We need a heavy six-axis robot arm for our dealers, who build loading cells for forges, foundries and press shops. It stands on its own floor plate, which is held to the customer's concrete with M16 anchors. It comes with a two-jaw air gripper, so the dealer can start on bars and blanks straight away: up to 40 kg and 20 to 90 mm thick. Later they'll hang their own tools on it, so the flange has to be ISO 9409-1-200-6-M16. Plan on 600 a year.

The rating we'll sell is 500 kg, tool included, with the load's centre 360 mm out from the flange, and 2.55 m of reach from the first axis to the wrist centre. It has to work all the way round itself. I want at least 45°/s on the three main axes and 90°/s on the wrist axes. When the forearm's roll reverses with the wrist bent, the load shouldn't have more than 1 mm of slack. Moves are short, and the gearboxes should last 5,000 running hours. There's scale, dust and oil mist everywhere. Customers have 400 V three-phase and 6 bar air. If either fails, the arm stays where it is and the gripper keeps its grip.

Dealers lift with 3 t hoists, so keep the robot without its floor plate under 2.8 t, and the plate within 1.5 x 1.4 m. They must be able to change any motor on site without taking the arm apart. We have to build it for about €45,000, gripper included and control cabinet not. How you make it and who supplies what is up to you.

---

**Reach and load**

1. **Arm lengths.** The shoulder is 410 mm in front of axis 1, the lower arm is 1,075 long, and the forearm is 1,056 with a 165 offset at the elbow. Leaning 85° forward, this reaches 410 + 1,071 + 1,069 = 2,550 mm. The flange is 250 from the wrist centre, so the load's lever there is 250 + 360 = 610 mm. A parallelogram would bring the elbow motor down to the shoulder, but it adds links and bearings and limits how far the arm folds back. The elbow is driven directly.

2. **Springs carry part of the shoulder's load.** Stretched forward, weight asks about 25 kN m of axis 2; the payload alone is 4.9 kN x 2.74 m = 13.4. A counterweight giving 14 kN m at 0.6 m would weigh 2.4 t and break the 2.8 t limit. Two nested springs pull on an eye 140 mm from the axis instead. At 372 N/mm (for 81.5 GPa) over a 156 mm stroke they go from 46 to 104 kN, and at full lean, 137 mm from the axis, give 14.3 kN m. The hardest forward pose is a lean near 40°: there they give 7.5 of some 20 kN m and leave 12.4.

3. **The lower arm is forked at the shoulder.** The springs pull 180 mm to the side of the reducer's output face. On one leg alone, that puts 104 x 0.18 = 19 kN m of tilt on the reducer. A second leg runs in a spherical roller bearing, 80 x 140 x 40, which takes 104 x 275/400 = 72 kN. This leg is 64 mm thick; I estimate 190 MPa in it, to be checked with strain gauges.

**Six axes from three motor sizes**

4. **One motor type for axes 1 to 4.** The price decides this: 2,400 equal motors a year. A spare with its pinion in serves axes 1 to 3; axis 4 needs the gearhead's sun gear in its place. Spur gears in front of bought cycloidal reducers adapt it to axes 1 to 3. Rated torque is motor x ratio x 0.85, or the gearing's limit if lower, rounded down.

| Axis | Motor, N m | Ratio | Needed, kN m | Rated / peak, kN m | °/s | Motor rpm |
|---|---|---|---|---|---|---|
| 1 | 36 | 210 | 16 for 2 rad/s² | 6.4 / 16 | 75 | 2,630 |
| 2 | 36 | 418 | 12.4 forward, 14.3 backward | 12.5 / 22.5 | 50 | 3,480 |
| 3 | 36 | 377 | 10.6 | 11.5 / 22.5 | 55 | 3,450 |
| 4 | 36 | 120 | 4.9 x 0.61 = 3.0, 3.1 with the head | 3.6 / 6 | 100 | 2,010 |
| 5 | 20 | 206 | 3.1 with the head | 3.49 / 8.5 | 100 | 3,430 |
| 6 | 8 | 201 | no offset given | 1.36 / 4 | 160 | 5,360 |

Axis 1 turns about 8,000 kg m² at full reach. The small motor may run at 6,000 rpm, the others at 3,500. Reducers 2 and 3 bear 9 kN m at 15 rpm, and 9 x 3^0.3 = 12.5 kN m at the 5 rpm mean of short moves, for 6,000 hours.

5. **The reducers' own bearings carry the joints.** Estimated tilting moments are 30 kN m on axis 1, 4.7 on axis 3 with the load swung sideways, and 2.2 on axis 6. The supplier must confirm these. Axis 5 has a ball bearing on its far side.

**Slack in the forearm**

6. **Axis 4 turns a hollow tube through spur gears.** A hollow reducer round the cables is the alternative. A 20:1 planetary gearhead with two spur stages of our own, 19:39 and 15:44, suits the price better, but then the meshes decide the slack. The last mesh is set by turning eccentric bushes round the lay shaft's bearings, the first by choosing the pinion by tooth thickness. With 0.08 mm of play in each, the slack is 2.5 + 1.2 + 0.5 (gearhead) = 4.2 arcmin, or 0.75 mm at 610 mm, with the play of the lay shaft's bearings still to add.

7. **Taper roller bearings hold the tube.** Weight puts 31 kN on the front one and 23 kN on the rear; with the wrist bent, the gear's push puts 38 kN on the rear at rated torque. The weight stands still while the tube turns, so the inner rings would creep on a loose fit; the journals are ground 0.04 over size. Behind the front bearing the tube is 136 x 103 mm and sees 8.2 kN m, about 50 MPa.

**Full circle, cables and dust**

8. **A rocking stop on axis 1.** A fixed stop would take its own width out of the circle. This lever tips 17.5° either way, so the frame gets its full 180° on both sides.

9. **Cables inside, tool hose outside.** The harness rises through the hollow first reducer and runs through both arms, passing outside at the elbow. The tool hose hangs in a 2.46 m loop, long enough for the wrist's turns. It ends on the tilting head, and a ring swivel passes air and signals on, so axis 6 turns without it. Lip seals close the turning gaps, and gaskets the covers over motors, boards and wrist. The gear cover of axis 4 holds a loaded bearing, so it is bolted metal to metal with sealant.

**Gripper**

10. **One cylinder, two jaws.** Two cylinders would not keep the work centred. A tandem cylinder drives one jaw, and a rocker moves the other equally. Its 3,550 N at 6 bar leave about 1,500 N a jaw after friction. The jaws close from 110 to 10 mm at the edges of their pads; a vee 18 mm deep in each pad centres round bars. The grip puts at most 1,500 N x 0.46 m = 690 N m on a rail carriage, which bears 1,060. A non-return valve keeps the air in.

**Making 600 a year**

- Foot, frame, arms and wrist: ductile iron, sand-cast with cores and milled. Cast hollows and bosses save the welding and stress relief of a fabricated arm. They need 3 mm of stock on machined faces and holes for the cores.
- Covers: cast A356 with draft; the shoulder cover, which carries motor 2, is of iron.
- Gears: 16MnCr5, finish-hobbed and then hardened. Leaving out flank grinding saves money; the play leaves room for distortion, except on axis 4.
- Pins, eccentric bushes and tool flange: turned 42CrMo4.
- Sheet-steel brackets and covers: laser-cut S235, bent where needed.
- Gripper: milled, sawn and laser-cut aluminium; rocker and jaw arms of wear plate.
- Bought: motors with brakes and resolvers, reducers, gearhead, bearings, seals, cylinder, rail, valve and swivel.

**Assembly and service**

1. Join frame, reducer 1 and foot; lower them over two guide pins onto the plate and fit twelve M24.
2. Lower the arm between the frame's cheeks; fit reducer 2 from outside, then the far bearing on its pin.
3. Close the balancer in a press, hold its piston with four jacking screws, hang it and press in the eye pin.
4. Build the arm house with tube and gears, and bolt it on; then the wrist and the gripper.
5. Lay the harness, fit the boards, close the covers and fill with oil.

To change a motor, sling the arm and tie it down first, because the brake leaves with the motor and the springs can lift an unloaded arm. Drain the oil, open the cover over the cables, and take out four screws; the pinion comes out too.

**Check against the brief**

- Reach 2.55 m: met, 2,550 mm.
- 500 kg at 360 mm: missed forward, narrowly. Axis 2 has only 1% to spare near a 40° lean by estimate, and at 78.5 GPa, the handbook's figure for 52CrMoV4, the springs give 7.2 kN m and leave 12.7, over the rated 12.5. They must be made stiffer and the weights confirmed. Missed as a lasting load stretched out backward, where 14.3 kN m exceeds the rated 12.5. That pose is to be passed through or held on the brake. To work on that side with 500 kg, dealers must turn axis 1 round and lean the arm forward. The buyer has yet to be asked whether that will do; if not, axis 2 needs a stronger drive.
- All the way round: met, ±180°.
- Speeds: met by gearing and motor speed, 50°/s at the slowest main axis and 100°/s at the wrist. Under full load to be tested: lifting at 50°/s takes 12.4 x 0.87/0.85 = 12.7 kW from a 7.5 kW motor, at best in short moves; its torque curve and heating must be worked out first.
- Slack under 1 mm: 0.75 mm worked out for the gears alone. The lay shaft's bearings can have 0.045 mm of play, which is 0.045 x (1 + 37.5/78) = 0.067 mm at the tube gear and 0.37 mm at the load: 1.12 mm at worst, before hardening distortion. So axis 4's gears must be ground after hardening and set to 0.06 mm of play, which makes 0.58 + 0.37 = 0.95 mm. Each 0.01 mm of the outer rings' fit in the bushes adds 0.08, so the bearings must also be of class C2, with 0.03 mm at most: 0.58 + 0.25 = 0.83 mm plus that fit; to be measured.
- 5,000 hours: to be tested. The reducers are rated for 6,000 at their rated torque, but quick starts ask axis 1 for its peak each time. At 16 kN m throughout, its reducer, good for 9 at 5 rpm, would last 6,000 x (9/16)^3.3 = 900 hours, so the mean torque of real moves has to be worked out; above 9 kN m, axis 1 must start more gently at full load and reach, with 9,000/8,000 = 1.1 rad/s². The gearhead and gears of axis 4 are open too, and so are the springs, which reach 740 MPa of plain shear, or 900 with the coils' curvature; the life of all these must be worked out before release.
- Under 2.8 t: met by estimate, 2,450 kg, plus 55 kg of gripper.
- Plate: met, 1,300 x 1,180 mm.
- M16 anchors: twelve holes. At full reach the robot would tip without them; static pull is about 3 kN each at the rear. The pull in emergency stops is to be worked out, then tested.
- Flange: met for the six M16 on 200 mm, the 125 mm pilot and the dowel. It is 230 mm across, so tools must centre on the pilot and not on its rim. ISO 9409-1 has 250 mm, so the flange and the swivel round it must grow, and axis 6's zero mark, which overlaps the rim, must move out.
- Gripper, 20 to 90 mm: met for flat blanks as high as the 190 mm pads. Missed for low, thin ones: at 20 mm thick they lie loose under 190 x 26/36 = 137 mm of height, and need flat pads. Missed for round bars under about 46 mm, which lie loose in the vee and need other pads; these must come with the gripper, with a narrow, steeper vee that centres bars from 20 mm up. 40 kg held threefold needs friction of 1,180/3,000 = 0.39 on the toothed pads; to be tested. On oily work 0.15 is likelier, or 450 N against a weight of 390 N, so the pads need a lip that carries the work from beneath; tilted poses are to be tested with oil. The model below has none of this list's changes yet; the springs, the lip and its test with oil, the pads for thin bars and low blanks, the wider flange and the ground gears and C2 bearings of axis 4 hold up its release.
- 400 V and 6 bar: met, with 400 V motors and 3,550 N from the cylinder at 6 bar.
- Holding when power or air fails: brakes and non-return valve; to be tested. The brakes' torque isn't stated yet and must pass 14,300/418 = 34 N m on axis 2; the gripper needs a rod lock if its air leaks away.
- Dust and oil mist: to be tested.
- Motor change on site: met by layout; the 52.5 mm pinion passes the 68 mm hole.
- €45,000: not costed; castings and bought parts must be quoted before release. The shared motor, hobbed gears and axis 4 spur stages serve it.

Other weak spots: the gearhead of axis 4 must bear 17 kN across its shaft, which its maker must confirm, and the hose bends tightly near the ends of that axis's travel, which will shorten its life, so its loop must be reshaped.

design.py (build123d, millimetres) builds the pieces and their assembly, and ends with product, the parts list, where each made piece names the folder of its shop programs. Part 1 of 6:

FILE: design.py
"""Six-axis industrial robot for 500 kg at 2.55 m, on its floor plate, with a two-jaw air gripper."""

import functools
import math
from collections import namedtuple

from build123d import *


def polar(radius, angle, centre=(0, 0)):
    return (centre[0] + radius * math.cos(math.radians(angle)), centre[1] + radius * math.sin(math.radians(angle)))


def ring(count, radius, start=0, centre=(0, 0)):
    return [polar(radius, start + 360 * k / count, centre) for k in range(count)]


def grid(us, vs):
    return [(u, v) for u in us for v in vs]


PLATE_STOCK, PAD_STOCK, PLATE_T, PAD_T = 50, 20, 49.5, 19.5  # as rolled, and ground flat
SHOULDER = (-410, 780)
LOWER_ARM, ELBOW_OFFSET, FOREARM, FLANGE_OUT = 1075, 165, 1056, 250
AXIS_2, AXIS_3, AXIS_5, AXIS_6 = -49, 46.5, 87, 65
RANGE_2, RANGE_3 = (-60, 85), (-180, 60)
BASE = Pos(0, 0, PLATE_T + PAD_T)
LOWER = BASE * Pos(SHOULDER[0], 0, SHOULDER[1]) * Rot(0, -AXIS_2, 0)
UPPER = LOWER * Pos(0, 0, LOWER_ARM) * Rot(0, -AXIS_3, 0) * Pos(0, 0, ELBOW_OFFSET)
WRIST = UPPER * Pos(-FOREARM, 0, 0)
TILT = WRIST * Rot(0, 90 - AXIS_5, 0)
FLANGE = TILT * Pos(0, 0, -FLANGE_OUT)
TOOL = FLANGE * Rot(0, 0, AXIS_6)
ELBOW = (0, -ELBOW_OFFSET)
HEAD = (0, LOWER_ARM)
CENTRE, QUARTERS = [(0, 0)], [Rot(0, 0, 90 * k) for k in range(4)]

# ---- Fits and fasteners
STOCK = 3  # machining allowance on castings
PILOT, MILLED = 0.06, 0.2  # play of a pilot in a bored or turned recess, and in a milled one
PRESS = 0.04  # interference of a press fit
RACE = 0.012  # interference of a bearing's ring on a ground seat
TUBE_RACE, PIN_RACE = 0.04, 0.03  # the same where a heavy load goes round the inner ring: n6 on the arm tube, and on the shoulder and eye pins
GASKET_T, GASKET = 1, 0.8  # free, and squeezed
END_MILL_R, FACE_MILL_R, MOTOR_HOLE = 10, 31.5, 68
PITCH = {3: 0.5, 4: 0.7, 5: 0.8, 6: 1, 8: 1.25, 10: 1.5, 12: 1.75, 16: 2, 20: 1.5, 24: 3, 42: 2}
CLEAR = {3: 3.4, 4: 4.5, 5: 5.5, 6: 6.6, 8: 9, 10: 11, 12: 13.5, 16: 17.5, 24: 30}
CAP_HEAD = {3: (5.5, 2.5), 4: (7, 3), 5: (8.5, 4), 6: (10, 5), 8: (13, 6), 10: (16, 8), 12: (18, 10), 16: (24, 14), 24: (36, 19)}
DOWEL_D, DOWEL_L = 12, 24
SYNC_D, SYNC_DEPTH = 6, 8  # seats for two gauge pins, which stand in line when their axis is at zero
MARK_SIZE, MARK_SCREWS = (16, 40), [(0, -6), (0, -16)]
# Screws are class 12.9 (the foot's 8.8), set with a sealing thread locker; the metal joints round the oil rooms take flange sealant

# ---- Servo motors
Motor = namedtuple("Motor", "side flat length flange spigot circle screw rotor socket")
MAIN_MOTOR = Motor(176, 76, 256, 18, 114.3, 200, 12, 116, 237)
TILT_MOTOR = Motor(130, 52, 215, 12, 110, 145, 8, 88, None)
ROLL_MOTOR = Motor(100, 42, 186, 12, 95, 115, 8, 58, 96)
ROLL_O_RING = 78
BOX_FLOOR, GLAND_X, SOCKET_X = 218, 17, 12
MOTOR_COVER_T, MOTOR_COVER_SEAT = 13, 6
MOTOR_COVER_SCREWS = ring(4, 80, 45)

# ---- Cycloidal reducers: z runs from the input end to the output face; bolts are (count, radius, thread)
Reducer = namedtuple("Reducer", "flange_d flange body_d case carrier_d length case_bolts carrier_bolts shaft bore ratio neck", defaults=(0,))
REDUCER_1 = Reducer(572, (12, 37), 490, 157, 410, 172, (24, 271, 16), (16, 165, 16), 130, 104, 36, 29)
REDUCER_2 = Reducer(440, (0, 70), 364, 112, 310, 150, (20, 202, 16), (18, 128, 16), 30, 0, 248)
REDUCER_3 = Reducer(440, (30, 65), 364, 115, 310, 150, (24, 202, 12), (18, 128, 16), 30, 0, 159)
REDUCER_5 = Reducer(296, (0, 40), 250, 72, 210, 120, (12, 137, 10), (12, 72, 12), 30, 0, 46)
REDUCER_6 = Reducer(254, (36, 71), 192, 98, 170, 104, (24, 118, 8), (8, 48, 12), 22, 0, 201)
CAPPED, CARRIER_CAP = (REDUCER_2, REDUCER_3), (47, 7)  # an anvil backs the input shaft through the carrier while its gear is pressed on; a cap then closes the way
REDUCER_1_RIBS = (24, 30, 290)  # count, width, outer radius
REDUCER_1_DRAIN = (-234, 140)  # y and z of the plug at the bottom of the oil room
MARKS = {REDUCER_1: (30, 292, 89), REDUCER_6: (90, 116, 73)}  # angle, radius and z of the zero mark's top edge

# ---- Spur gears
Gear = namedtuple("Gear", "module teeth lo hi shift backlash", defaults=(0, 0.1))
HOB_NOSE = 0.2  # of the module
PINION = Gear(2.5, 19, -50, -22)
IDLER = Gear(2.5, 55, 4, 29)
WHEEL_1, WHEEL_2, WHEEL_3, WHEEL_5 = (Gear(2.5, teeth, -31, -6) for teeth in (111, 32, 45, 85))
# Axis 4 has no reducer behind its gears, so each mesh is set to 0.08 of play (3.7 arcmin in all): the last by turning
# the lay shaft's eccentric bushes before they are pressed in, the first by choosing the pinion by its tooth thickness.
SET_BACKLASH = 0.04
HEAD_PINION, LAY_WHEEL = Gear(4, 19, -60, -22, 0, SET_BACKLASH), Gear(4, 39, 99, 135, 0, SET_BACKLASH)
LAY_PINION, TUBE_WHEEL = Gear(5, 15, 25, 97, 0.3, SET_BACKLASH), Gear(5, 44, 3, 73, -0.3, SET_BACKLASH)  # 1230 MPa on the flanks at rated torque
SHANK_D, HEAD_SHANK_D, SHANK_END = 22, 36, 18
IDLER_PIN_D, IDLER_PIN_DEPTH, IDLER_TAIL_D, IDLER_HEAD = 24, 12, 16, 30.5
Key = namedtuple("Key", "width height length sunk")  # round-ended, as DIN 6885 A
SHANK_KEY, WHEEL_KEY, HEAD_KEY, LAY_KEY, TUBE_KEY = Key(6, 6, 20, 3.5), Key(8, 7, 20, 4), Key(10, 8, 32, 5), Key(14, 9, 32, 5.5), Key(28, 16, 63, 10)
SHANK_KEY_Z, WHEEL_KEY_Z, LAY_KEY_Z, TUBE_KEY_X = -2, -18.5, 117, 216
GEARHEAD_D, GEARHEAD_L, GEARHEAD_RATIO = 140, 74, 20
GEARHEAD_BOLTS = ring(12, 61, 0)


def apart(a, b):
    return a.module * (a.teeth + b.teeth) / 2


# ---- Bearings and seals: bore, outside, width
IDLER_BEARING, LAY_BEARING = (25, 52, 20.6), (35, 72, 23)
SHOULDER_BEARING, EYE_BEARING, TILT_BEARING = (80, 140, 40), (60, 110, 34), (100, 125, 13)
FRONT_BEARING, REAR_BEARING = (150, 210, 38), (120, 165, 29)
DECK_SEAL, FRONT_SEAL, TAIL_SEAL, ROD_SEAL = (100, 120, 12), (180, 215, 15), (90, 110, 12), (60, 72, 8)
BUSH = (60, 65, 40)
LAY_BUSH_D, LAY_BUSH_L, LAY_BUSH_LIP, ECCENTRIC, LAY_FLOAT = 86, 23, 1.5, 0.3, 0.5  # the lay shaft floats between the lips of its bushes

# ---- Floor plate and foot
FLOOR_PLATE = (-560, -590, 740, 590)
PAD = (95, 95, 530, 530)
PAD_SCREWS = [(305, 488), (488, 305)]
ANCHORS = [(122, 488), (488, 488), (488, 122)]  # the site's M16 anchor screws hold the plate, and are reached through the pads
FOOT_CIRCLE, FOOT_ANGLES = 400, (37.5, 52.5, 62.5)
FOOT_BOLTS = [polar(FOOT_CIRCLE, half + side * angle) for half in (0, 180) for side in (1, -1) for angle in FOOT_ANGLES]
FOOT_FRONT, FOOT_HALF, FOOT_RIM, FOOT_WALL, FOOT_SEAT, FOOT_WASHER = -405, 395, 76, 28, 72, (25, 52, 8)
NECK_CEILING, CARRIER_1_Z, NECK_TOP = 165, 200, 208
FOOT_MOUND = [(0, 60), (378, 60), (356, 98, 18), (224, 116, 24), (222, 168, 8), (232, 182, 8), (231, NECK_TOP + STOCK), (0, NECK_TOP + STOCK)]
FOOT_HOLLOW = [(0, -10), (352, -10), (345, 66, 25), (196, 86, 45), (193, NECK_CEILING, 10), (0, NECK_CEILING)]
FOOT_RIBS, PAD_GUIDE, GUIDE_D, GUIDE_DEPTH = (50, 130, 180, 230, 310), (118, 322), 22, 30
GUIDE_HOLES = [(side * PAD_GUIDE[1], -side * PAD_GUIDE[0]) for side in (1, -1)]
CHANNEL_TOP, CHANNEL_WALL, CHANNEL_INSIDE = 235, 635, 613
CHANNEL_SIDE = [(345, 3), (662, 3), (748, CHANNEL_TOP, 22), (428, CHANNEL_TOP, 22)]
CHANNEL_COVER = (446, -372, 628, 372)
CHANNEL_SCREWS = grid((462, 612), (-358, 358))
CONNECTOR_PLATE = (-180, 25, 180, 190)
CONNECTOR_SCREWS = grid((-166, 0, 166), (37, 178))
EARTH_SCREW, EARTH_WASHER, EARTH_LUG = (-166, 130), (6.4, 11, 0.7), 0.8
POWER_SOCKET, SIGNAL_SOCKET, USER_SOCKET, AIR_INLET = (0, 85), (-82, 85), (82, 85), (30, 130)
LEVER_PIVOT, LEVER_PIN_D, LEVER_Y, LEVER_T, LEVER_LEAN = (0, 36), 20, -374, 20, 17.5
LEVER_OUTLINE = [(0, 0, 28), (26, 96, 20), (133, 205, -100), (48, 282, 10), (50, 300, 8), (-50, 300, 8), (-48, 282, 10), (-133, 205, -100), (-26, 96, 20)]
LEVER_BOSS, LEVER_BOSS_TOP, LEVER_SLOT = (-108, -402, 152, -318), 108, 70.5
SLOT_COVER_SCREWS = [(-88, -362), (130, -362)]
SYNC_PLATE, SYNC_PAD_TOP = (242, -154), 114

# ---- Frame
FRAME_BOTTOM, GEAR_CEILING, DECK = 360, 436, (412, 452)
DECK_PLAN = [(-162, -412, 60), (222, -412, 60), (310, -368, 30), (310, 378, 30), (-140, 378, 120), (-328, 300, 60), (-328, -236, 60)]
DECK_BORE, DECK_HOLE_D, DECK_HOLES = 106, 32, [(268, -338), (-200, 200)]
MOTOR_1_Z, DECK_SEAL_TOP = 455, 462
IDLER_1 = (0, -apart(WHEEL_1, IDLER))
MOTOR_1 = (0, IDLER_1[1] - apart(IDLER, PINION))
BRIDGE_Z, BRIDGE_SCREWS = GEAR_CEILING - IDLER_HEAD - 0.5, grid((-89, 89), [-170])  # the second support of the idler's pin; its bosses stand clear of the oil ways
RING_D, RING_Y, REDUCER_2_Y, MOTOR_2_Y = 524, (-245, -105), -220, -275
MOTOR_2 = polar(apart(PINION, WHEEL_2), -12)
WEB_Y, POST_X, POST_FOOT, POST_TOP = -208, 296, 570, 795
NEAR_WEB_PLAN = [(-330, WEB_Y), (165, WEB_Y, 40), (238, -135, 30), (POST_X + STOCK, -135), (POST_X + STOCK, -66), (252, -66, 10), (252, -108, 6), (200, -112, 20), (148, -162, 30), (-330, -162)]
NEAR_WEB_SIDE = [(-320, 440), (320, 440), (320, POST_TOP), (-118, POST_TOP - 12, 125), (-160, 950, 60), (-320, 1000)]
FAR_WEB_PLAN = [(-520, 222), (-215, 222, 60), (-95, 334, 60), (252, 334, 6), (252, 286, 10), (POST_X + STOCK, 286), (POST_X + STOCK, 358), (-118, 358, 80), (-228, 270, 40), (-520, 270)]
FAR_WEB_SIDE = [(-325, 430), (320, 440), (320, POST_TOP), (225, POST_TOP, 30), (20, 575, 120), (-150, 575, 90), (-338, 836), (-482, 738)]
EAR_D, EAR_Y, EAR_BEARING_Y = 196, (212, 272), 215  # the bearing's outer ring floats in a plain bore
EAR_SCREWS = ring(6, 84, 0)
LIFT_EYE = (-492, 1046)
RING_POCKETS = [[(-492, 536, 12), (-424, 500, 18)], [(-198, 484, 26), (-186, 630, 14), (-214, 566, 14)], [(-266, 560, 14), (-206, 584, 18)]]
WEB_WINDOW = (-140, 532, -50, 628)
WEB_PADS = [(-121, 690, 748), (117, 645, 696, 748)]
POST_PAD, WEB_TOP_PAD = (256, 594, 666, 721), (73, -185, 802)
SIDE_COVER, SIDE_COVER_Y, SIDE_COVER_SCREWS = (-188, 524), -238, grid((-24, 24), (-50, 50))
BOARD_BOX, BOARD_FACE, BOARD_BACK = (-316, 484), -246, -112
BOARD_RECESS, BOARD_COVER = (146, 88), (178, 120)
BOARD_COVER_SCREWS = grid((-81, 81), (-52, 52))
MEASURE_BOARD, BRAKE_BOARD, BOARD_X, BOARD_T = (-52, -39, 52, 39), (-52, -39, 82, 39), -16, 1.6
STANDOFFS = (10, 15)
BOARD_HOLES = grid((-47, 47), (-34, 34))
BUTTONS = [(-24 + 16 * k, 0) for k in range(6)]
GUARD_SCREWS, BATTERY, BATTERY_SCREWS = [(-60, 0), (60, 0)], (54, 0), [(0, -32), (0, 32)]
DECK_PLUGS, DECK_SCREW = [(-90, 430), (105, 430)], (8, 432)
COVER_2_PLUGS = [polar(150, angle) for angle in (108, 146, 270)]  # fill, level, and the drain under the motor

# ---- Lower arm: rows are z, front crest, front edge, rear edge, near face, far face
ARM_ROWS = [
    (70, -262, -222, 84, -95, 200), (167, -281, -234, 66, -95, 200), (264, -289, -226, 58, -95, 200), (361, -280, -206, 70, -84, 203),
    (458, -260, -188, 106, -24, 228), (555, -244, -190, 143, 62, 274), (652, -236, -208, 176, 120, 315), (749, -234, -219, 205, 138, 333),
    (846, -233, -221, 226, 140, 336), (943, -232, -220, 232, 140, 336), (1040, -231, -219, 232, 140, 336),
]
ARM_WALL = 17
NEAR_LEG_Y, FAR_LEG_Y, LEG_SCREW_Y, PIN_BOSS_Y, PIN_FLOOR = (-100, -33), (141, 205), -35, 210, 190
EYE_PIN, EYE_PIN_D, PIN_SCREWS = (140, 0), 80, ring(4, 24, 45)
HEAD_D, HEAD_Y, WELL_FLOOR = 496, (165, 345), 280
BOWL_RIM, BOWL_FLOOR, BOWL_Y = 453, 343, 190  # the recess round the elbow: its radius at y = 0 and at its floor
ARM_BOSSES, ARM_BAR, ARM_PLUG = [(-150, 392), (-2, 392)], [(-150, 546), (2, 546)], (-73, 478)

# ---- End stops: 2 degrees past each end of axes 2 and 3 a rubber block is squeezed between two cast lugs
Stop = namedtuple("Stop", "centre angle side radius y")  # a radial face, which looks toward larger (1) or smaller (-1) angles
DAMPER_SIZE, DAMPER_HOLES, OVERRUN = (64, 44, 30), [(-17, 0), (17, 0)], 2
DAMPER_SLEEVE, SLOT_SLEEVE = (6.4, 9, 4, 13, 1), (6.4, 9, 3, 16, 1)  # bore, outside, length, flange, its thickness
STRIKERS_2 = [Stop((0, 0), 50, -1, 222, -77), Stop((0, 0), 190, 1, 222, -77)]
STRIKERS_3 = [Stop(HEAD, 221, 1, 294, 166), Stop(HEAD, 139, -1, 294, 166)]
DAMPERS_2 = [stop._replace(centre=SHOULDER, angle=stop.angle + end + stop.side * OVERRUN, side=-stop.side) for stop, end in zip(STRIKERS_2, RANGE_2)]
DAMPERS_3 = [stop._replace(centre=ELBOW, angle=stop.angle - end + stop.side * OVERRUN, side=-stop.side) for stop, end in zip(STRIKERS_3, RANGE_3)]

# ---- Balancer: z runs from the trunnions toward the eye
BALANCER_PIVOT, BALANCER_Y = (370, 690), 110
BALANCER_D, BALANCER_REAR, BALANCER_FRONT, SPRING_SEAT, SLEEVE_FACE = 338, -153, 383, 367, 405
BALANCER_FLANGE = [(*polar(206, side + angle), 40) for side in (90, 270) for angle in (-56, -20, 20, 56)]
BALANCER_SCREWS = [polar(182, side + angle) for side in (90, 270) for angle in (-54, -20, 20, 54)]
REAR_PLATE_T, BALANCER_CAP_SCREWS, SLEEVE_SCREWS, PISTON_SCREWS = 12, ring(6, 90, 0), ring(6, 84, 30), ring(4, 18, 45)
# The balancer is closed under a press. Four M12 jacking screws in its rear plate then hold the piston while the eye pin
# goes in or comes out; in service their threads are plugged
JACK_HOLES = ring(4, 130, 45)
TRUNNION = (179.7, 222)
BRACKET_Y, BRACKET_T, BRACKET_BOLT, BRACKET_SHOULDER = 180, 50, 78, -20
ROD_D, ROD_REAR, ROD_FRONT, PISTON_SEAT = 60, -772, -95, -764  # from the eye's centre
Spring = namedtuple("Spring", "outer wire coils free seat hand")
# Shot-peened 52CrMoV4, coiled from bar that comes hardened and tempered
OUTER_SPRING, INNER_SPRING = Spring(304, 40, 5.5, 602, PISTON_SEAT, "right"), Spring(214, 28, 8.5, 612, PISTON_SEAT + 16, "left")
EYE_D, EYE_WIDTH, EYE_THREAD = 146, 56, 42

# ---- Arm house and tube: x runs rearward along axis 4
BARREL_D, BARREL_FRONT, FRONT_BEARING_X = 244, -232, -214
MOTOR_4_X, CASE_FLOOR, CASE_FACE, COVER_END = 150, 182, 235, 336
LAY_SHAFT = polar(apart(LAY_PINION, TUBE_WHEEL), 184)
MOTOR_4 = polar(apart(LAY_PINION, TUBE_WHEEL) + apart(HEAD_PINION, LAY_WHEEL), 184)
LAY_BORE = (LAY_SHAFT[0], LAY_SHAFT[1] - ECCENTRIC)
LAY_X, LAY_LENGTH, LAY_SEAT = 159, 160, 50
CASE_LOBES = (140, 118)
CASE_SCREWS = [polar(129, angle) for angle in (-75, -25, 25, 80)] + [polar(107, angle, MOTOR_4) for angle in (100, 150, 218, 268)] + [(-135, 109), (-119, -127)]
CASE_DOWELS = [polar(129, 0), polar(107, 184, MOTOR_4)]
CASE_EARS = [(-190, 132), (-170, -156)]
ELBOW_D, ELBOW_Y, MOTOR_3_Y, REDUCER_3_Y = 514, (74, 160), 40, 95
MOTOR_3 = polar(apart(PINION, WHEEL_3), -86, ELBOW)
ELBOW_PADS, ELBOW_PAD_Y = [polar(200, angle, ELBOW) for angle in (-107, -73)], 43
ELBOW_OIL_WAYS, ELBOW_PLUG_Y = [(190, 225), (136, -32)], 46  # radius and angle
ELBOW_PLUGS = [polar(*way, ELBOW) for way in ELBOW_OIL_WAYS]
PEDESTAL = {  # the outlines of the mound under motor 3, by y
    48: [(-112, -70, 6), (-106, -240, 60), (-98, -300, 20), (-94, -372, 14), (14, -382, 60), (98, -366, 40), (146, -280, 30), (146, -70, 6)],
    78: [(-212, -62, 6), (-160, -250, 120), (-106, -316, 14), (-100, -398, 18), (14, -418, 120), (116, -384, 60), (166, -286, 40), (166, -62, 6)],
}
ELBOW_RIB_T = 16
ELBOW_RIBS = {-222: [(20, -100), (46, -236, 14), (80, -256), (80, -80)], -104: [(-62, -95), (14, -170, 60), (34, -268, 10), (60, -280), (60, -95)], 152: [(-70, -110), (0, -180, 60), (22, -280, 20), (80, -322), (80, -110)], 212: [(10, -132), (44, -272, 14), (100, -286), (100, -96)]}  # by x: corners in y and z
ELBOW_CHEEK = [(-253, -60, 10), (-244, -318, 10), (-150, -318), (-150, -60)]
GUSSET_RIM = [(166, -312, 8), (286, -232, 8)]
STOP_LEDGE = (203, 268, 298, (106, 138))  # from and to which angle, outer radius, y
STOP_BLOCKS = [(218, 62, (268, 316), 68), (237, 76, (250, 304), 62), (263, 50, (250, 300), 80)]  # angle, width, radii, face
RIM_PAD, GAUGE_BOSS, ELBOW_MARK_ANGLE = (278, 318, 236, 30, 56), polar(284, 206, ELBOW), 251  # angles, mean radius, width, face
TUBE_FACE, TUBE_FLANGE_D, TUBE_FLANGE_T, TUBE_SPIGOT, TUBE_END = 425 - FOREARM, 240, 20, 170, 330
TUBE_SCREWS, TUBE_DOWEL = ring(16, 106, 11.25), ring(1, 106, 90)
TUBE_WHEEL_SEAT, LOCK_THREAD = 110, 95
TUBE_WINDOW, TUBE_PAD_Y = (-328, 0), -108
TUBE_COVER_SCREWS = [(-56, 0), (56, 0)]
CAP_SCREWS, CAP_TURN = ring(4, 93, 45), 52
HOUSE_PAD_TOP, POST, POST_SIDE, POST_HEIGHT = 146, (-152, -35), 40, 132
POST_RAIL_SCREWS = grid((-95, 110), (-55, -15))
HOSE_D, REAR_HOSE_D, HOSE_CLAMP_HEIGHT, END_CLAMP_HEIGHT, HOSE_CLAMP_SCREWS = 73, 54, 62, 50, [(0, -50), (0, 50)]
POST_CLAMP_TURN, HOSE_CLAMP_SEAT = -30, 89
REAR_BALL = Pos(0, 0, HOSE_CLAMP_HEIGHT) * Rot(0, -22, 0)  # each clamp grips the hose in a ball; x runs along the hose
POST_BALL = Pos(0, 0, HOSE_CLAMP_HEIGHT) * Rot(0, 0, -25) * Rot(0, 8, 0)
END_BALL = Pos(0, 0, END_CLAMP_HEIGHT) * Rot(0, 9, 0)
REAR_CLAMP, REAR_CLAMP_Y, REAR_CLAMP_SLOPE = (196, 222), -73, 32  # where the hose begins

# ---- Wrist: x runs rearward from axis 5
FORK_HALF, THROAT, DOME_FACE, CHEEK_FACE, CHEEK_D = 132, 165, -150, 210, 390
DOME_LOBES = [(-132, 72), (0, 130), (256, 146)]
DOME_LEVELS = [(-STOCK, 1), (16, 0.985), (40, 0.935), (60, 0.83), (73, 0.64), (79, 0.36), (80.5, 0.06)]  # height, share of the rim's radii
DOME_WALL, DOME_SEAT = 6, 14
DOME_SCREWS = [(x, side * z) for x, z in ((-103, 80), (118, 124), (260, 133)) for side in (1, -1)]
IDLER_5 = (apart(WHEEL_5, IDLER), 0)
MOTOR_5 = (IDLER_5[0] + apart(IDLER, PINION), 0)
MOTOR_5_Y, REDUCER_5_Y = 190, 208
CHEEK_LOBES = (172, 80)
CHEEK_SCREWS = [polar(162, angle) for angle in (72, 116, 158, 202, 244, 288)] + [polar(70, angle, MOTOR_5) for angle in (-70, 0, 70)] + [(174, 108), (174, -108)]
TILT_D, TILT_Y, TILT_TOP, MOTOR_6_Z, REDUCER_6_Z = 228, (-128, 96), 112, -96, -114
TILT_COVER_SCREWS = grid((-64, 64), (-64, 64))
JOURNAL_SCREWS = ring(6, 39, 0)
HOSE_PAD_AT, HOSE_PAD_Y = (92, -118), 112  # carries the hose arm
HOSE_PAD, HOSE_ARM_SCREWS = (HOSE_PAD_AT[0] - 26, HOSE_PAD_AT[1] - 14, HOSE_PAD_AT[0] + 26, HOSE_PAD_AT[1] + 14), ring(2, 14, 0, HOSE_PAD_AT)
OIL_6_Z = -106  # fill and drain of axis 6, one on each side
FLANGE_D, FLANGE_PILOT, FLANGE_BOLTS, FLANGE_DOWEL = 230, 125, ring(6, 100), [polar(100, 30)]  # ISO 9409-1-200-6-M16

# ---- Gripper: x is the way the jaws travel
GRIP_PLATE, END_PLATE = (215, 90, 25), (20, 180, 125)  # half length, half width, thickness; thickness, width, height
GRIP_EARS = (72, 104)  # half length and half width of the plate under the flange
GRIP_BOLTS = [at for at in FLANGE_BOLTS if abs(at[1]) > 1]  # the four beside the rail, free between the open jaws
CYLINDER_Z, CYLINDER_HOLES, JAW_STROKE = -110, grid((-28.25, 28.25), (-28.25, 28.25)), 50  # ISO 15552, bore 63
END_COVER_Z, END_COVER_SCREWS = -94, grid((-42, 42), (-32, 32))
SLIDE_X, SLIDE_HALF, SLIDE_Z, SLIDE_SEAT = (75, 185), 65, (-148, -70), 145
RAIL_HEIGHT, RAIL_SEAT, RAIL_SCREWS = 28, 16, [(x, 0) for x in range(-160, 161, 40)]
ROCKER_T, ROCKER_BORE, JAW_PIN, JAW_ARM_SCREWS = 8, 14, (42, 58), [(112, 50), (148, 50)]
CARRIAGE_X = 130
CARRIAGE_SCREWS = grid((CARRIAGE_X - 20, CARRIAGE_X + 20), (-20, 20))
END_PLATE_SCREWS, SIDE_PLATE_SCREWS = (-42, 42), (-66, -130)
JAW_PLATE_X, JAW_HALF, JAW_Z, JAW_HEIGHT = (100, 140), 95, -412, 190
JAW_FACE, JAW_VEE, JAW_TEETH, JAW_TOOTH = 55, 18, 7, 3  # the pad's crests and the depth of its vee; teeth on each flank, and their height
FINGER_T, FINGER_TIE = 20, (35, 20)
FINGER_OUTLINE = [(75, -74, 4), (75, -160, 6), (118, -210, 90), (124, -316, 3), (JAW_PLATE_X[1], -316, 1), (JAW_PLATE_X[1], -510, 6), (178, -510, 25), (185, -162, 40), (185, -74, 4)]
FINGER_SCREWS = grid((92, 168), (-92, -132))
TIE_SCREWS = grid((-30, 30), [JAW_Z])
JAW_PLATE_SCREWS, JAW_PAD_SCREWS = (grid((-y, y), (JAW_Z - z, JAW_Z + z)) for y, z in ((SLIDE_HALF + FINGER_T / 2, 55), (35, 72)))
PIPE_D, PIPE_WALL, PIPE_BEND = 8, 1, 16
PIPE_WAY = [(-180, -24, -15), (-180, -24, 18), (-180, -142, 18), (-80, -142, 18), (80, -142, -54), (207, -142, -54)]  # the valve's exhaust blows the dust off the rail
# The hose ends on the tilt body, so axis 6 turns without it: a ring swivel round the tool flange passes air and signals on
SWIVEL_D, SWIVEL_Z, SWIVEL_SCREWS = (FLANGE_D + 1, 250, 272), (5, 22), grid((-146, 146), (-14, 14))  # bore, sliding face and outside; the feet's top and the rings'
SWIVEL_INLET, SWIVEL_INLET_SCREWS, SWIVEL_OUTLET = (126, 0, 196, 46), [(142, 66), (180, 66)], (-50, -126, -10, -105)
HOSE_ARM_Z, TOOL_CLAMP, TOOL_CLAMP_TURN = 38, (357, 110), 118


# ---- Sketches and features
WAYS = {"+x": (1, 0, 0), "-x": (-1, 0, 0), "+y": (0, 1, 0), "-y": (0, -1, 0), "+z": (0, 0, 1), "-z": (0, 0, -1)}
CUT = Mode.SUBTRACT
ON_TOP = (Align.CENTER, Align.CENTER, Align.MIN)

# Machined features. way: where the tool comes from; level: the floor of a milled feature, the mouth of a hole.
Seat = namedtuple("Seat", "way level points d height cored spigot lead", defaults=(STOCK, 0, 0, 0))
Flat = namedtuple("Flat", "way level box height corner", defaults=(STOCK, 0))
Drill = namedtuple("Drill", "way level points d depth thread ream sink flat frame", defaults=(0, False, 0, False, Location()))
Keyseat = namedtuple("Keyseat", "way level points key")
Groove = namedtuple("Groove", "way level lines width height")


def tapped(way, level, points, d, thread):
    return Drill(way, level, points, d, thread + 3 * PITCH[d], thread)


def tapped_through(way, level, points, d, wall):
    return tapped(way, level, points, d, wall + 2.5 * PITCH[d])


def reamed(way, level, points, d=DOWEL_D, depth=DOWEL_L / 2 + 2):
    return Drill(way, level, points, d, depth, ream=True)


def point(way, level, uv):
    u, v = uv
    return {"x": (level, u, v), "y": (u, level, v), "z": (u, v, level)}[way[-1]]


def spot(way, level, uv=(0, 0), turn=0):
    """A place on a face that looks along way; uv are the other two coordinates, in the order x, y, z."""
    return Plane(point(way, level, uv), (0, 1, 0) if way[-1] == "x" else (1, 0, 0), WAYS[way]).location * Rot(0, 0, turn)


def spots(frame, way, level, points):
    return [frame * spot(way, level, uv) for uv in points]


def shifted(points, by):
    return [(u + by[0], v + by[1], *radius) for u, v, *radius in points]


def around(centre, width, height):
    return (centre[0] - width / 2, centre[1] - height / 2, centre[0] + width / 2, centre[1] + height / 2)


def belt(circles):
    """The outline that wraps circles (u, v, radius) anticlockwise; a negative radius is a hollow."""
    normals = []
    for (u0, v0, r0), (u1, v1, r1) in zip(circles, circles[1:] + circles[:1]):
        normals.append(math.degrees(math.atan2(v1 - v0, u1 - u0) - math.acos((r0 - r1) / math.hypot(u1 - u0, v1 - v0))))
    with BuildSketch() as sketch:
        with BuildLine():
            for k, (u, v, r) in enumerate(circles):
                before, after, (*following, next_r) = normals[k - 1], normals[k], circles[(k + 1) % len(circles)]
                if r:
                    turn = (after - before) % 360 - 360 * (r < 0)
                    ThreePointArc(*(polar(r, before + turn * share, (u, v)) for share in (0, 0.5, 1)))
                Line(polar(r, after, (u, v)), polar(next_r, after, following))
        make_face()
    return sketch.sketch


def outline(corners):
    """A polygon of corners (u, v) or (u, v, radius)."""
    if sum(a[0] * b[1] - a[1] * b[0] for a, b in zip(corners, corners[1:] + corners[:1])) < 0:
        corners = corners[::-1]
    circles = []
    for before, (u, v, *radius), after in zip(corners[-1:] + corners, corners, corners[1:] + corners[:1]):
        centre, r = Vector(u, v), sum(radius)
        back, on = (Vector(before[:2]) - centre).normalized(), (Vector(after[:2]) - centre).normalized()
        if r:
            centre += (back + on) * (r / abs(on.cross(back).Z))
        circles.append((centre.X, centre.Y, math.copysign(r, on.cross(back).Z)))
    return belt(circles)


def oblong(box, radius=0):
    u0, v0, u1, v1 = box
    return outline([(u0, v0, radius), (u1, v0, radius), (u1, v1, radius), (u0, v1, radius)])


def sector(centre, first, final, inner, outer, corner=6):
    """A stretch of a ring between two angles."""
    with BuildSketch() as sketch:
        with BuildLine():
            for radius in (inner, outer):
                CenterArc(centre, radius, first, final - first)
            for angle in (first, final):
                Line(polar(inner, angle, centre), polar(outer, angle, centre))
        make_face()
        fillet(sketch.vertices(), corner)
    return sketch.sketch


def discs(d, points=CENTRE):
    with BuildSketch() as sketch:
        with Locations(*points):
            Circle(d / 2)
    return sketch.sketch


def slab(axis, lo, hi, sketch, edges=(0, 0)):
    """A sketch extruded from lo to hi along an axis, with the edges of its two ends rounded."""
    plane = {"x": Plane.YZ.offset(lo), "y": Plane.XZ.offset(-lo), "z": Plane.XY.offset(lo)}[axis]
    with BuildPart() as body:
        extrude(plane * sketch, hi - lo, dir=WAYS["+" + axis])
        for end, radius in zip((0, -1), edges):
            if radius:
                fillet([e for face in body.faces().group_by(Axis((0, 0, 0), WAYS["+" + axis]))[end] for e in face.edges()], radius)
    return body.part


def drafted(lo, hi, sketch, edge=0, draft=2):
    """A sketch drawn up along z with draft, its top edges rounded."""
    with BuildPart() as body:
        extrude(Plane.XY.offset(lo) * sketch, hi - lo, taper=draft)
        if edge:
            fillet(body.edges().group_by(Axis.Z)[-1], edge)
    return body.part


def turned(profile, at=Location()):
    """A profile of (radius, z) revolved about z."""
    with BuildPart() as body:
        revolve(Plane.XZ * outline(profile), Axis.Z)
    return at * body.part


def stepped(start, outside, bore=(), edge=1):
    """The profile of a turned piece from its steps (diameter, up to z), with every outer corner chamfered."""
    def chain(steps):
        return [p for (d, z), low in zip(steps, [start] + [z for _, z in steps]) for p in ((d / 2, low), (d / 2, z))]

    corners, profile = chain(outside) + chain(bore or [(0, outside[-1][1])])[::-1], []
    for before, here, after in zip(corners[-1:] + corners, corners, corners[1:] + corners[:1]):
        back, on = Vector(before) - Vector(here), Vector(after) - Vector(here)
        size = min(edge, round(0.4 * min(back.length, on.length), 1))
        if here[0] and size and on.cross(back).Z > 0:
            profile += [(here[0] + way.X * size, here[1] + way.Y * size) for way in (back.normalized(), on.normalized())]
        else:
            profile.append(here)
    return profile


def key_shape(key, height):
    with BuildPart() as body:
        with BuildSketch():
            SlotOverall(key.length, key.width, rotation=90)
        extrude(amount=height)
    return body.part


def cutters(feature):
    """What one machined feature takes away."""
    if isinstance(feature, (Flat, Groove)):
        ends = sorted((feature.level, feature.level + (feature.height + 1) * sum(WAYS[feature.way])))
        shapes = [oblong(feature.box, feature.corner)] if isinstance(feature, Flat) else [belt([(*end, feature.width / 2) for end in line]) for line in feature.lines]
        return [slab(feature.way[1], *ends, shape) for shape in shapes]
    if isinstance(feature, Keyseat):
        tool = key_shape(feature.key, feature.key.height)
    elif isinstance(feature, Seat):
        r, core, top, lead = feature.d / 2, feature.spigot / 2, feature.height, feature.lead
        wall = [(r, top - lead), (r + lead, top), (r + lead, top + 1)] if lead and not core else [(r, top + 1)]
        stub = [(core - lead, top + 1), (core - lead, top), (core, top - lead)] if lead and core else [(core, top + 1)]
        tool = turned([(core, 0), (r, 0), *wall, *stub])
    else:
        r = feature.d / 2
        core = r - PITCH[feature.d] / 2 if feature.thread else r
        mouth = [(feature.sink / 2, 0), (r, r - feature.sink / 2)] if feature.sink else [(r, 0)]
        thread = [(r, -feature.thread), (core, -feature.thread)] if feature.thread else []
        tool = turned([(0, 0), *mouth, *thread, (core, -feature.depth), (0, -feature.depth - 0.6 * core * (not feature.flat))])
        return [feature.frame * spot(feature.way, feature.level, uv) * tool for uv in feature.points]
    return [spot(feature.way, feature.level, uv) * tool for uv in feature.points]


def machine(features):
    """Cuts the features from the part that is being built."""
    add([tool for feature in features for tool in cutters(feature)], mode=CUT)


def blend(part, radius):
    """Fillets the seams that the last added body made."""
    fillet(part.edges(Select.NEW), radius)


# Sheet pieces: a flat outline with round holes (diameter, points) and windows; a flange folds up (+1) or down (-1)
# from the edge start to end, which has the sheet on its left. Its own outline lies in (along the edge, from the bend).
Sheet = namedtuple("Sheet", "t outline holes windows flanges", defaults=((), (), ()))
Flange = namedtuple("Flange", "start end fold outline holes", defaults=((),))


def pierced(shape, holes, windows=()):
    with BuildSketch() as sketch:
        add(shape)
        for cutout in [*(discs(d, points) for d, points in holes), *windows]:
            add(cutout, mode=CUT)
    return sketch.sketch


def bend_radius(sheet):
    return 1.5 * sheet.t


def folded(sheet):
    t, r = sheet.t, bend_radius(sheet)
    with BuildPart() as body:
        extrude(pierced(sheet.outline, sheet.holes, sheet.windows), t, dir=(0, 0, 1))
        for flange in sheet.flanges:
            start, edge, up = Vector(flange.start), Vector(flange.end) - Vector(flange.start), Vector(0, 0, flange.fold)
            along = edge.normalized()
            out, hinge = along.cross(Vector(0, 0, 1)), start + Vector(0, 0, t / 2) + up * (r + t / 2)
            revolve(Plane(start, along, out) * oblong((0, 0, edge.length, t)), Axis(hinge, along * -flange.fold), 90)
            extrude(Plane(hinge + out * r, along, along.cross(up)) * pierced(flange.outline, flange.holes), t, dir=out)
    return body.part


def tooth_gaps(gear):
    """The ring round involute teeth of 20 degrees, one of them on +x."""
    pitch, pressure = gear.module * gear.teeth / 2, math.radians(20)
    base, root, tip = pitch * math.cos(pressure), pitch + gear.module * (gear.shift - 1.25), tip_d(gear) / 2 + 0.2
    thick = gear.module * (math.pi / 2 + 2 * gear.shift * math.tan(pressure)) - gear.backlash

    def half(radius):
        roll = math.acos(min(base / radius, 1))
        return math.degrees(thick / 2 / pitch + math.tan(pressure) - pressure - math.tan(roll) + roll)

    def blend(share):
        """Radius and angle on the root fillet, as the hob's rounded tip generates it."""
        nose, lean = HOB_NOSE * gear.module, share * (math.pi / 2 - pressure)
        sunk = pitch - root - nose
        x, y = root + nose * (1 - math.cos(lean)), sunk * math.tan(lean) + nose * math.sin(lean)
        rolled = thick / 2 + sunk * (math.tan(pressure) + math.tan(lean)) + nose / math.cos(pressure)
        return math.hypot(x, y), math.degrees(rolled / pitch - math.atan2(y, x))

    foot, step = [blend(share) for share in (0, 0.3, 0.55, 0.75, 0.9, 1)], 360 / gear.teeth
    radii = [foot[-1][0] + (tip - foot[-1][0]) * share for share in (0.05, 0.15, 0.3, 0.5, 0.75, 1)]
    with BuildLine() as tooth:
        for side in (-1, 1):
            for curve in (foot, [foot[-1], *((radius, half(radius)) for radius in radii)]):
                Spline(*(polar(radius, side * angle) for radius, angle in curve))
        ThreePointArc(*(polar(tip, side * half(tip)) for side in (-1, 0, 1)))
        ThreePointArc(*(polar(root, angle) for angle in (foot[0][1], step / 2, step - foot[0][1])))
    teeth = Wire([Rot(0, 0, step * k) * edge for k in range(gear.teeth) for edge in tooth.edges()])
    return Face(Wire.make_circle(tip + 2), [teeth])


def tip_d(gear):
    return gear.module * (gear.teeth + 2 + 2 * gear.shift)


def hob(gear):
    """Cuts the tooth gaps into the blank that is being built."""
    extrude(Plane.XY.offset(gear.lo) * tooth_gaps(gear), gear.hi - gear.lo, dir=(0, 0, 1), mode=CUT)


def keyway_top(bore, key):
    return bore / 2 + key.height - key.sunk + 0.3


def keyway(bore, key, lo, hi):
    add(slab("z", lo, hi, oblong((0, -key.width / 2, keyway_top(bore, key), key.width / 2))), mode=CUT)


def meshed(driver_at, driver, at, gear):
    """The place of a gear, turned so that its teeth lie in the gaps of its driver."""
    ahead, back = (driver_at.inverse() * at).position, (at.inverse() * driver_at).position
    alike = Plane(driver_at).z_dir.dot(Plane(at).z_dir)
    turn = math.atan2(back.Y, back.X) + alike * math.atan2(ahead.Y, ahead.X) * driver.teeth / gear.teeth
    return at * Rot(0, 0, math.degrees(turn) + 180 / gear.teeth)


def case_bolts(reducer, centre=(0, 0)):
    count, radius, _ = reducer.case_bolts
    return ring(count, radius, 180 / count, centre)


def carrier_bolts(reducer, centre=(0, 0)):
    count, radius, _ = reducer.carrier_bolts
    return ring(count, radius, 180 / count, centre)


def carrier_dowel(reducer, centre=(0, 0)):
    return [polar(reducer.carrier_bolts[1], 0, centre)]


def motor_bolts(motor, centre=(0, 0)):
    return ring(4, motor.circle / 2, 45, centre)


def motor_seat(motor, way, level, centre, thread):
    return [Seat(way, level - 4 * sum(WAYS[way]), [centre], motor.spigot + MILLED, 4, MOTOR_HOLE, lead=0.5), tapped(way, level, motor_bolts(motor, centre), motor.screw, thread)]


def radial(centre, angle):
    """A frame on an axis that lies along y, with x pointing out at the angle."""
    return Pos(centre[0], 0, centre[1]) * Rot(0, -angle, 0)


def sync_seat(centre, angle, radius, y):
    return reamed("+x", radius, [(y, 0)], SYNC_D, SYNC_DEPTH)._replace(frame=radial(centre, angle))


def mark_at(reducer):
    angle, radius, z = MARKS[reducer]
    return Rot(0, 0, angle) * spot("+x", radius, (0, z), 180)


def stop_lug(stop, ys, inner, lengths, back=0):
    """The iron behind a stop face, or a damper's thickness back from it; its lengths are those at its outer and inner radius."""
    outer = stop.radius + DAMPER_SIZE[0] / 2 + 1
    corners = [(inner, back, 0), (outer, back, 2), (outer, back + lengths[0], 8), (inner, back + lengths[1], 0)]
    return radial(stop.centre, stop.angle) * slab("y", *ys, outline([(math.sqrt(r * r - t * t), -stop.side * t, corner) for r, t, corner in corners]))


def damper_at(stop):
    return radial(stop.centre, stop.angle) * spot("+z" if stop.side > 0 else "-z", -stop.side * DAMPER_SIZE[2], (stop.radius, stop.y))


def damper_taps(stops):
    return [tapped("+z", 0, DAMPER_HOLES, 6, 13)._replace(frame=damper_at(stop)) for stop in stops]


# ---- Cable clips: the link, the face that the clip sits on, the middle of the bundle over it, its heading and diameter
Clip = namedtuple("Clip", "link way level at turn d")
CLIPS = {
    "foot": Clip(BASE, "+z", 39, (480, 0), 180, 36),
    "deck": Clip(BASE, "+z", 530, (-135, 55), 170, 36),
    "shoulder": Clip(BASE, "+z", 530, (-290, 40), 180, 32),
    "web": Clip(BASE, "+z", 536, (-116, -132), 270, 24),
    "hoses": Clip(BASE, "+z", 462, (150, -70), 0, 18),
    "web top": Clip(BASE, "+y", -156, (12, 745), 270, 26),
    "post": Clip(BASE, "-y", -141, (282, 700), 100, 26),
    "arm low": Clip(LOWER, "+y", -35, (-90, 255), 270, 32),
    "arm high": Clip(LOWER, "+y", 345, (0, 790), 270, 32),
    "elbow out": Clip(UPPER, "+z", 118, (-292, 335), 270, 32),
    "elbow in": Clip(UPPER, "+z", 118, (-292, 205), 270, 32),
    "barrel": Clip(UPPER, "+z", 118, (95, 100), 180, 32),
    "motors": Clip(UPPER, "-y", -130, (-216, -25), 270, 28),
    "neck": Clip(WRIST, "-y", -33, (358, 0), 180, 18),
    "cheek": Clip(WRIST, "-y", DOME_FACE, (150, 62), 0, 13),
}
COMBS = {26: [(-6, 9, 10), (6, 9, 10)], 28: [(-7, 9, 11), (-7, 23, 11), (7, 9, 7), (7, 23, 7)]}  # clips that hold each cable apart, by width: across, high and diameter of each way
ENTRIES = {"Cable entry": 23, "Cap cable entry": 18}  # the bundles that they seal


def clip_at(clip):
    return spot(clip.way, clip.level, clip.at, clip.turn)


def clip_hole(name):
    """Where the clip's screw enters its face."""
    clip = CLIPS[name]
    place = (clip_at(clip) * Pos(0, clip.d / 2 + 10, 0)).position
    return tuple(value for value, axis in zip(place, "xyz") if axis != clip.way[1])


def clip_taps(*names):
    return [tapped(CLIPS[name].way, CLIPS[name].level, [clip_hole(name)], 6, 11) for name in names]


def clip_pad(name, depth):
    """The cast boss under a clip."""
    clip = CLIPS[name]
    return slab(clip.way[1], *sorted((clip.level, clip.level - depth * sum(WAYS[clip.way]))), belt([(*clip.at, 11), (*clip_hole(name), 11)]))


# ---- Foot
SYNC_SCREWS = shifted([(-10, -18), (10, -18)], SYNC_PLATE)
FEET = [around((x, y), 230, 215) for x, y in grid((-255, 255), (-295, 295))]
FOOT_CUTS = [
    *(Flat("-z", 0, (u0 - 8, v0 - 8, u1 + 8, v1 + 8)) for u0, v0, u1, v1 in FEET),
    Seat("-z", NECK_CEILING + 2, carrier_bolts(REDUCER_1), 28, 2),
    Seat("+z", NECK_TOP, CENTRE, 470, cored=394),
    Seat("+z", CARRIER_1_Z, CENTRE, REDUCER_1.carrier_d + MILLED, NECK_TOP - CARRIER_1_Z, 90, lead=1),
    Seat("+z", NECK_CEILING + 5, CENTRE, DECK_SEAL[0] - PRESS, CARRIER_1_Z - NECK_CEILING - 5, 90, lead=1),
    Seat("+z", FOOT_SEAT, FOOT_BOLTS, 56, 14),
    Drill("+z", FOOT_SEAT, FOOT_BOLTS, CLEAR[24], 80),
    Drill("+z", CARRIER_1_Z, carrier_bolts(REDUCER_1), CLEAR[16], 38),
    reamed("+z", CARRIER_1_Z, carrier_dowel(REDUCER_1)),
    reamed("+z", 110, GUIDE_HOLES, GUIDE_D + 0.1, 109),  # for the two guide pins that locate it
    reamed("-y", LEVER_BOSS[1], [LEVER_PIVOT], LEVER_PIN_D, 72),
    tapped("+z", LEVER_BOSS_TOP, SLOT_COVER_SCREWS, 6, 12),
    tapped("+z", CHANNEL_TOP, CHANNEL_SCREWS, 6, 12),
    tapped("+z", SYNC_PAD_TOP, SYNC_SCREWS, 6, 12),
    tapped("+x", CHANNEL_WALL, CONNECTOR_SCREWS, 6, 12),
    tapped_through("+x", CHANNEL_WALL, [EARTH_SCREW], 6, CHANNEL_WALL - CHANNEL_INSIDE),
    *clip_taps("foot"),
]


def foot_plan(inset, rear):
    front, half, corner = FOOT_FRONT + inset, FOOT_HALF - inset, 262 - inset
    return outline([(front, -half, corner), (rear, -half, inset), (rear, half, inset), (front, half, corner)])

@functools.cache
def foot_casting():
    plan = foot_plan(0, 640)
    with BuildPart() as foot:
        add(slab("z", 3, FOOT_RIM, plan, (0, 10)))
        add(turned(FOOT_MOUND))
        blend(foot, 8)
        add(slab("y", -FOOT_HALF, FOOT_HALF, outline(CHANNEL_SIDE), (12, 12)))
        for box in FEET:
            add(slab("z", -STOCK, 3, plan & oblong(box, 10)))
        add([turned(FOOT_HOLLOW), slab("z", -10, FOOT_RIM - FOOT_WALL, foot_plan(FOOT_WALL, 356), (0, 8))], mode=CUT)
        add([Rot(0, 0, angle) * slab("y", -11, 11, outline([(205, 100), (215, 14), (388, 14), (388, 60), (340, 80)])) for angle in FOOT_RIBS])
        add(slab("z", -STOCK, 60, discs(62, FOOT_BOLTS)))
        add(slab("x", 250, 470, oblong((-170, -20, 170, 56), 14)), mode=CUT)  # cable way
        add(slab("z", 60, 106, oblong((290, -95, 420, 95), 25), (0, 12)))
        add(slab("x", 250, 470, oblong((-62, -20, 62, 74), 14)), mode=CUT)
        add(slab("y", -365, 365, outline([(382, -10), (CHANNEL_INSIDE, -10), (CHANNEL_INSIDE, 212, 12), (446, 212, 12), (382, 40)])), mode=CUT)
        add(slab("z", 200, 250, oblong((468, -340, 604, 340), 20)), mode=CUT)
        add(slab("x", CHANNEL_WALL, 760, oblong((-360, -30, 360, 208), 16)), mode=CUT)
        add(slab("z", 200, 250, oblong((CHANNEL_WALL, -340, CHANNEL_WALL + 24, 340), 6)), mode=CUT)
        add(slab("x", 600, 640, oblong((-150, 50, 150, 165), 14)), mode=CUT)
        add(slab("z", 3, LEVER_BOSS_TOP, oblong(LEVER_BOSS, 12), (0, 5)))
        add(slab("z", -10, 120, oblong((-LEVER_SLOT, LEVER_Y - 2, LEVER_SLOT, LEVER_Y + LEVER_T + 2))), mode=CUT)
        add(slab("z", 85, SYNC_PAD_TOP, oblong(around(shifted([SYNC_PLATE], (0, -14))[0], 56, 48), 10), (0, 3)))
        add(slab("z", 3, 110, discs(48, GUIDE_HOLES), (0, 3)))
        add(slab("z", 60, 100, oblong((-392, -40, -320, 25), 10), (0, 6)))
        add(slab("z", 12, CLIPS["foot"].level, oblong((CLIPS["foot"].at[0] - 12, -40, CHANNEL_INSIDE + 10, 12), 8)))  # carries the clip under the channel's cover
        add([slab("z", 150, 220, discs(92)), slab("z", -10, 100, discs(CLEAR[24] - 2 * STOCK, FOOT_BOLTS)), slab("z", -10, 82, oblong((94, -374, 134, -300), 10))], mode=CUT)
        add(slab("z", CARRIER_1_Z + STOCK, 220, discs(REDUCER_1.carrier_d - 2 * STOCK)), mode=CUT)
    return foot.part


def make_foot():
    with BuildPart() as foot:
        add(foot_casting())
        machine(FOOT_CUTS)
    return foot.part


# ---- Frame
BRACKET_HOLES = grid([BALANCER_Y + side * (BRACKET_Y + BRACKET_T / 2) for side in (-1, 1)], [BALANCER_PIVOT[1] + side * BRACKET_BOLT for side in (-1, 1)])
SENSOR_BOX_1, SENSOR_BOX_HOLES = (180, -316), [(-20, 0), (20, 0)]
AIR_BLOCK, AIR_BLOCK_SCREWS, AIR_PORTS, AIR_ELBOW = (-100, 503), [(-11, 0), (11, 0)], (-30, 30), 112  # the air hoses of foot and arm part here
EYE_AT, SYNC_2_ANGLE = polar(EYE_PIN[0], AXIS_2, SHOULDER), 183
GROMMET = (BOARD_BOX[0] + BOARD_X, BOARD_BOX[1] + 4)
FLANGE_2_SEAT = REDUCER_2_Y + REDUCER_2.flange[1]
FRAME_CUTS = [
    Seat("-z", FRAME_BOTTOM, CENTRE, 592, cored=480),
    Seat("-z", FRAME_BOTTOM + 16, CENTRE, REDUCER_1.body_d + MILLED, 16, 480, lead=1),
    Seat("-z", GEAR_CEILING, [IDLER_1], 48),
    Seat("-z", BRIDGE_Z, BRIDGE_SCREWS, 36),
    Seat("-z", GEAR_CEILING + IDLER_PIN_DEPTH + 0.5, [IDLER_1], IDLER_PIN_D, IDLER_PIN_DEPTH + 0.5, lead=0.5),
    Flat("+z", MOTOR_1_Z, around(MOTOR_1, 190, 182), corner=FACE_MILL_R),
    *motor_seat(MAIN_MOTOR, "+z", MOTOR_1_Z, MOTOR_1, 26),
    Seat("+z", DECK_SEAL_TOP - DECK_SEAL[2], CENTRE, DECK_SEAL[1], DECK_SEAL[2], 104, lead=1),
    Seat("-y", FLANGE_2_SEAT, [SHOULDER], REDUCER_2.flange_d + 4, cored=354),
    Seat("-y", RING_Y[1] + 1, [SHOULDER], REDUCER_2.body_d + MILLED, RING_Y[1] + 1 - FLANGE_2_SEAT, 354, lead=1),
    Flat("-y", BOARD_FACE, around(BOARD_BOX, BOARD_COVER[0] + 4, BOARD_COVER[1] + 4), corner=END_MILL_R),
    Seat("+y", EAR_Y[1], [SHOULDER], EAR_D + 4, cored=124),
    Seat("+y", EAR_Y[0] - 1, [SHOULDER], SHOULDER_BEARING[1] + PILOT, EAR_Y[1] - EAR_Y[0] + 1, 128, lead=1),
    Flat("+x", POST_X, (-145, POST_FOOT, -56, POST_TOP + 10)),
    Flat("+x", POST_X, (276, POST_FOOT, 368, POST_TOP + 10)),
    tapped("-z", FRAME_BOTTOM, case_bolts(REDUCER_1), 16, 28),
    tapped("-y", FLANGE_2_SEAT, case_bolts(REDUCER_2, SHOULDER), 16, 30),
    tapped("-y", BOARD_FACE, shifted(BOARD_COVER_SCREWS, BOARD_BOX), 6, 12),
    tapped("-y", BOARD_BACK - 10, shifted(shifted(BATTERY_SCREWS, BATTERY), BOARD_BOX), 4, 6),
    tapped("+y", EAR_Y[1], shifted(EAR_SCREWS, SHOULDER), 8, 15),
    tapped("-z", BRIDGE_Z, BRIDGE_SCREWS, 10, 21),
    *damper_taps(DAMPERS_2),
    sync_seat(SHOULDER, SYNC_2_ANGLE, RING_D / 2, RING_Y[1] - 14),
    tapped("+x", POST_X, BRACKET_HOLES, 16, 30),
    tapped("-y", WEB_Y - 8, [(x, z) for x, *ends in WEB_PADS for z in ends], 10, 16),  # for a user's equipment
    tapped("-y", -141, grid(POST_PAD[:1], POST_PAD[1:]), 8, 12),
    tapped("+z", WEB_TOP_PAD[2], shifted([(-20, 0), (20, 0)], WEB_TOP_PAD), 6, 12),
    tapped("-y", SIDE_COVER_Y, shifted(SIDE_COVER_SCREWS, SIDE_COVER), 5, 10),
    tapped("-y", DECK_PLAN[0][1], [DECK_SCREW], 8, 18),
    Drill("-y", DECK_PLAN[0][1], DECK_PLUGS, 20, 205, 16),
    tapped("-z", DECK[0], shifted([(v, u) for u, v in SENSOR_BOX_HOLES], SENSOR_BOX_1), 6, 13),
    tapped("+x", POST_X - 1, shifted(AIR_BLOCK_SCREWS, AIR_BLOCK), 6, 13),
    Drill("+z", DECK[1], DECK_HOLES, DECK_HOLE_D, 100),
    Drill("-y", -190, [LIFT_EYE], 20, 46),
    Drill("-y", WEB_Y, [(60, 740)], 20, 48),  # for the fixture
    *clip_taps("deck", "shoulder", "web", "hoses", "web top", "post"),
]


def frame_web(plan, side, edge):
    """A wall that follows a plan and is trimmed to a side view, with its free edges rounded."""
    with BuildPart() as web:
        add(slab("z", 400, 1100, outline(plan)))
        add(slab("y", -400, 400, outline(side)), mode=Mode.INTERSECT)
        fillet([e for e in web.edges() if e.bounding_box().min.Z > DECK[1] and e.bounding_box().size.X > 1 and -300 < e.center().X < 195], edge)
    return web.part
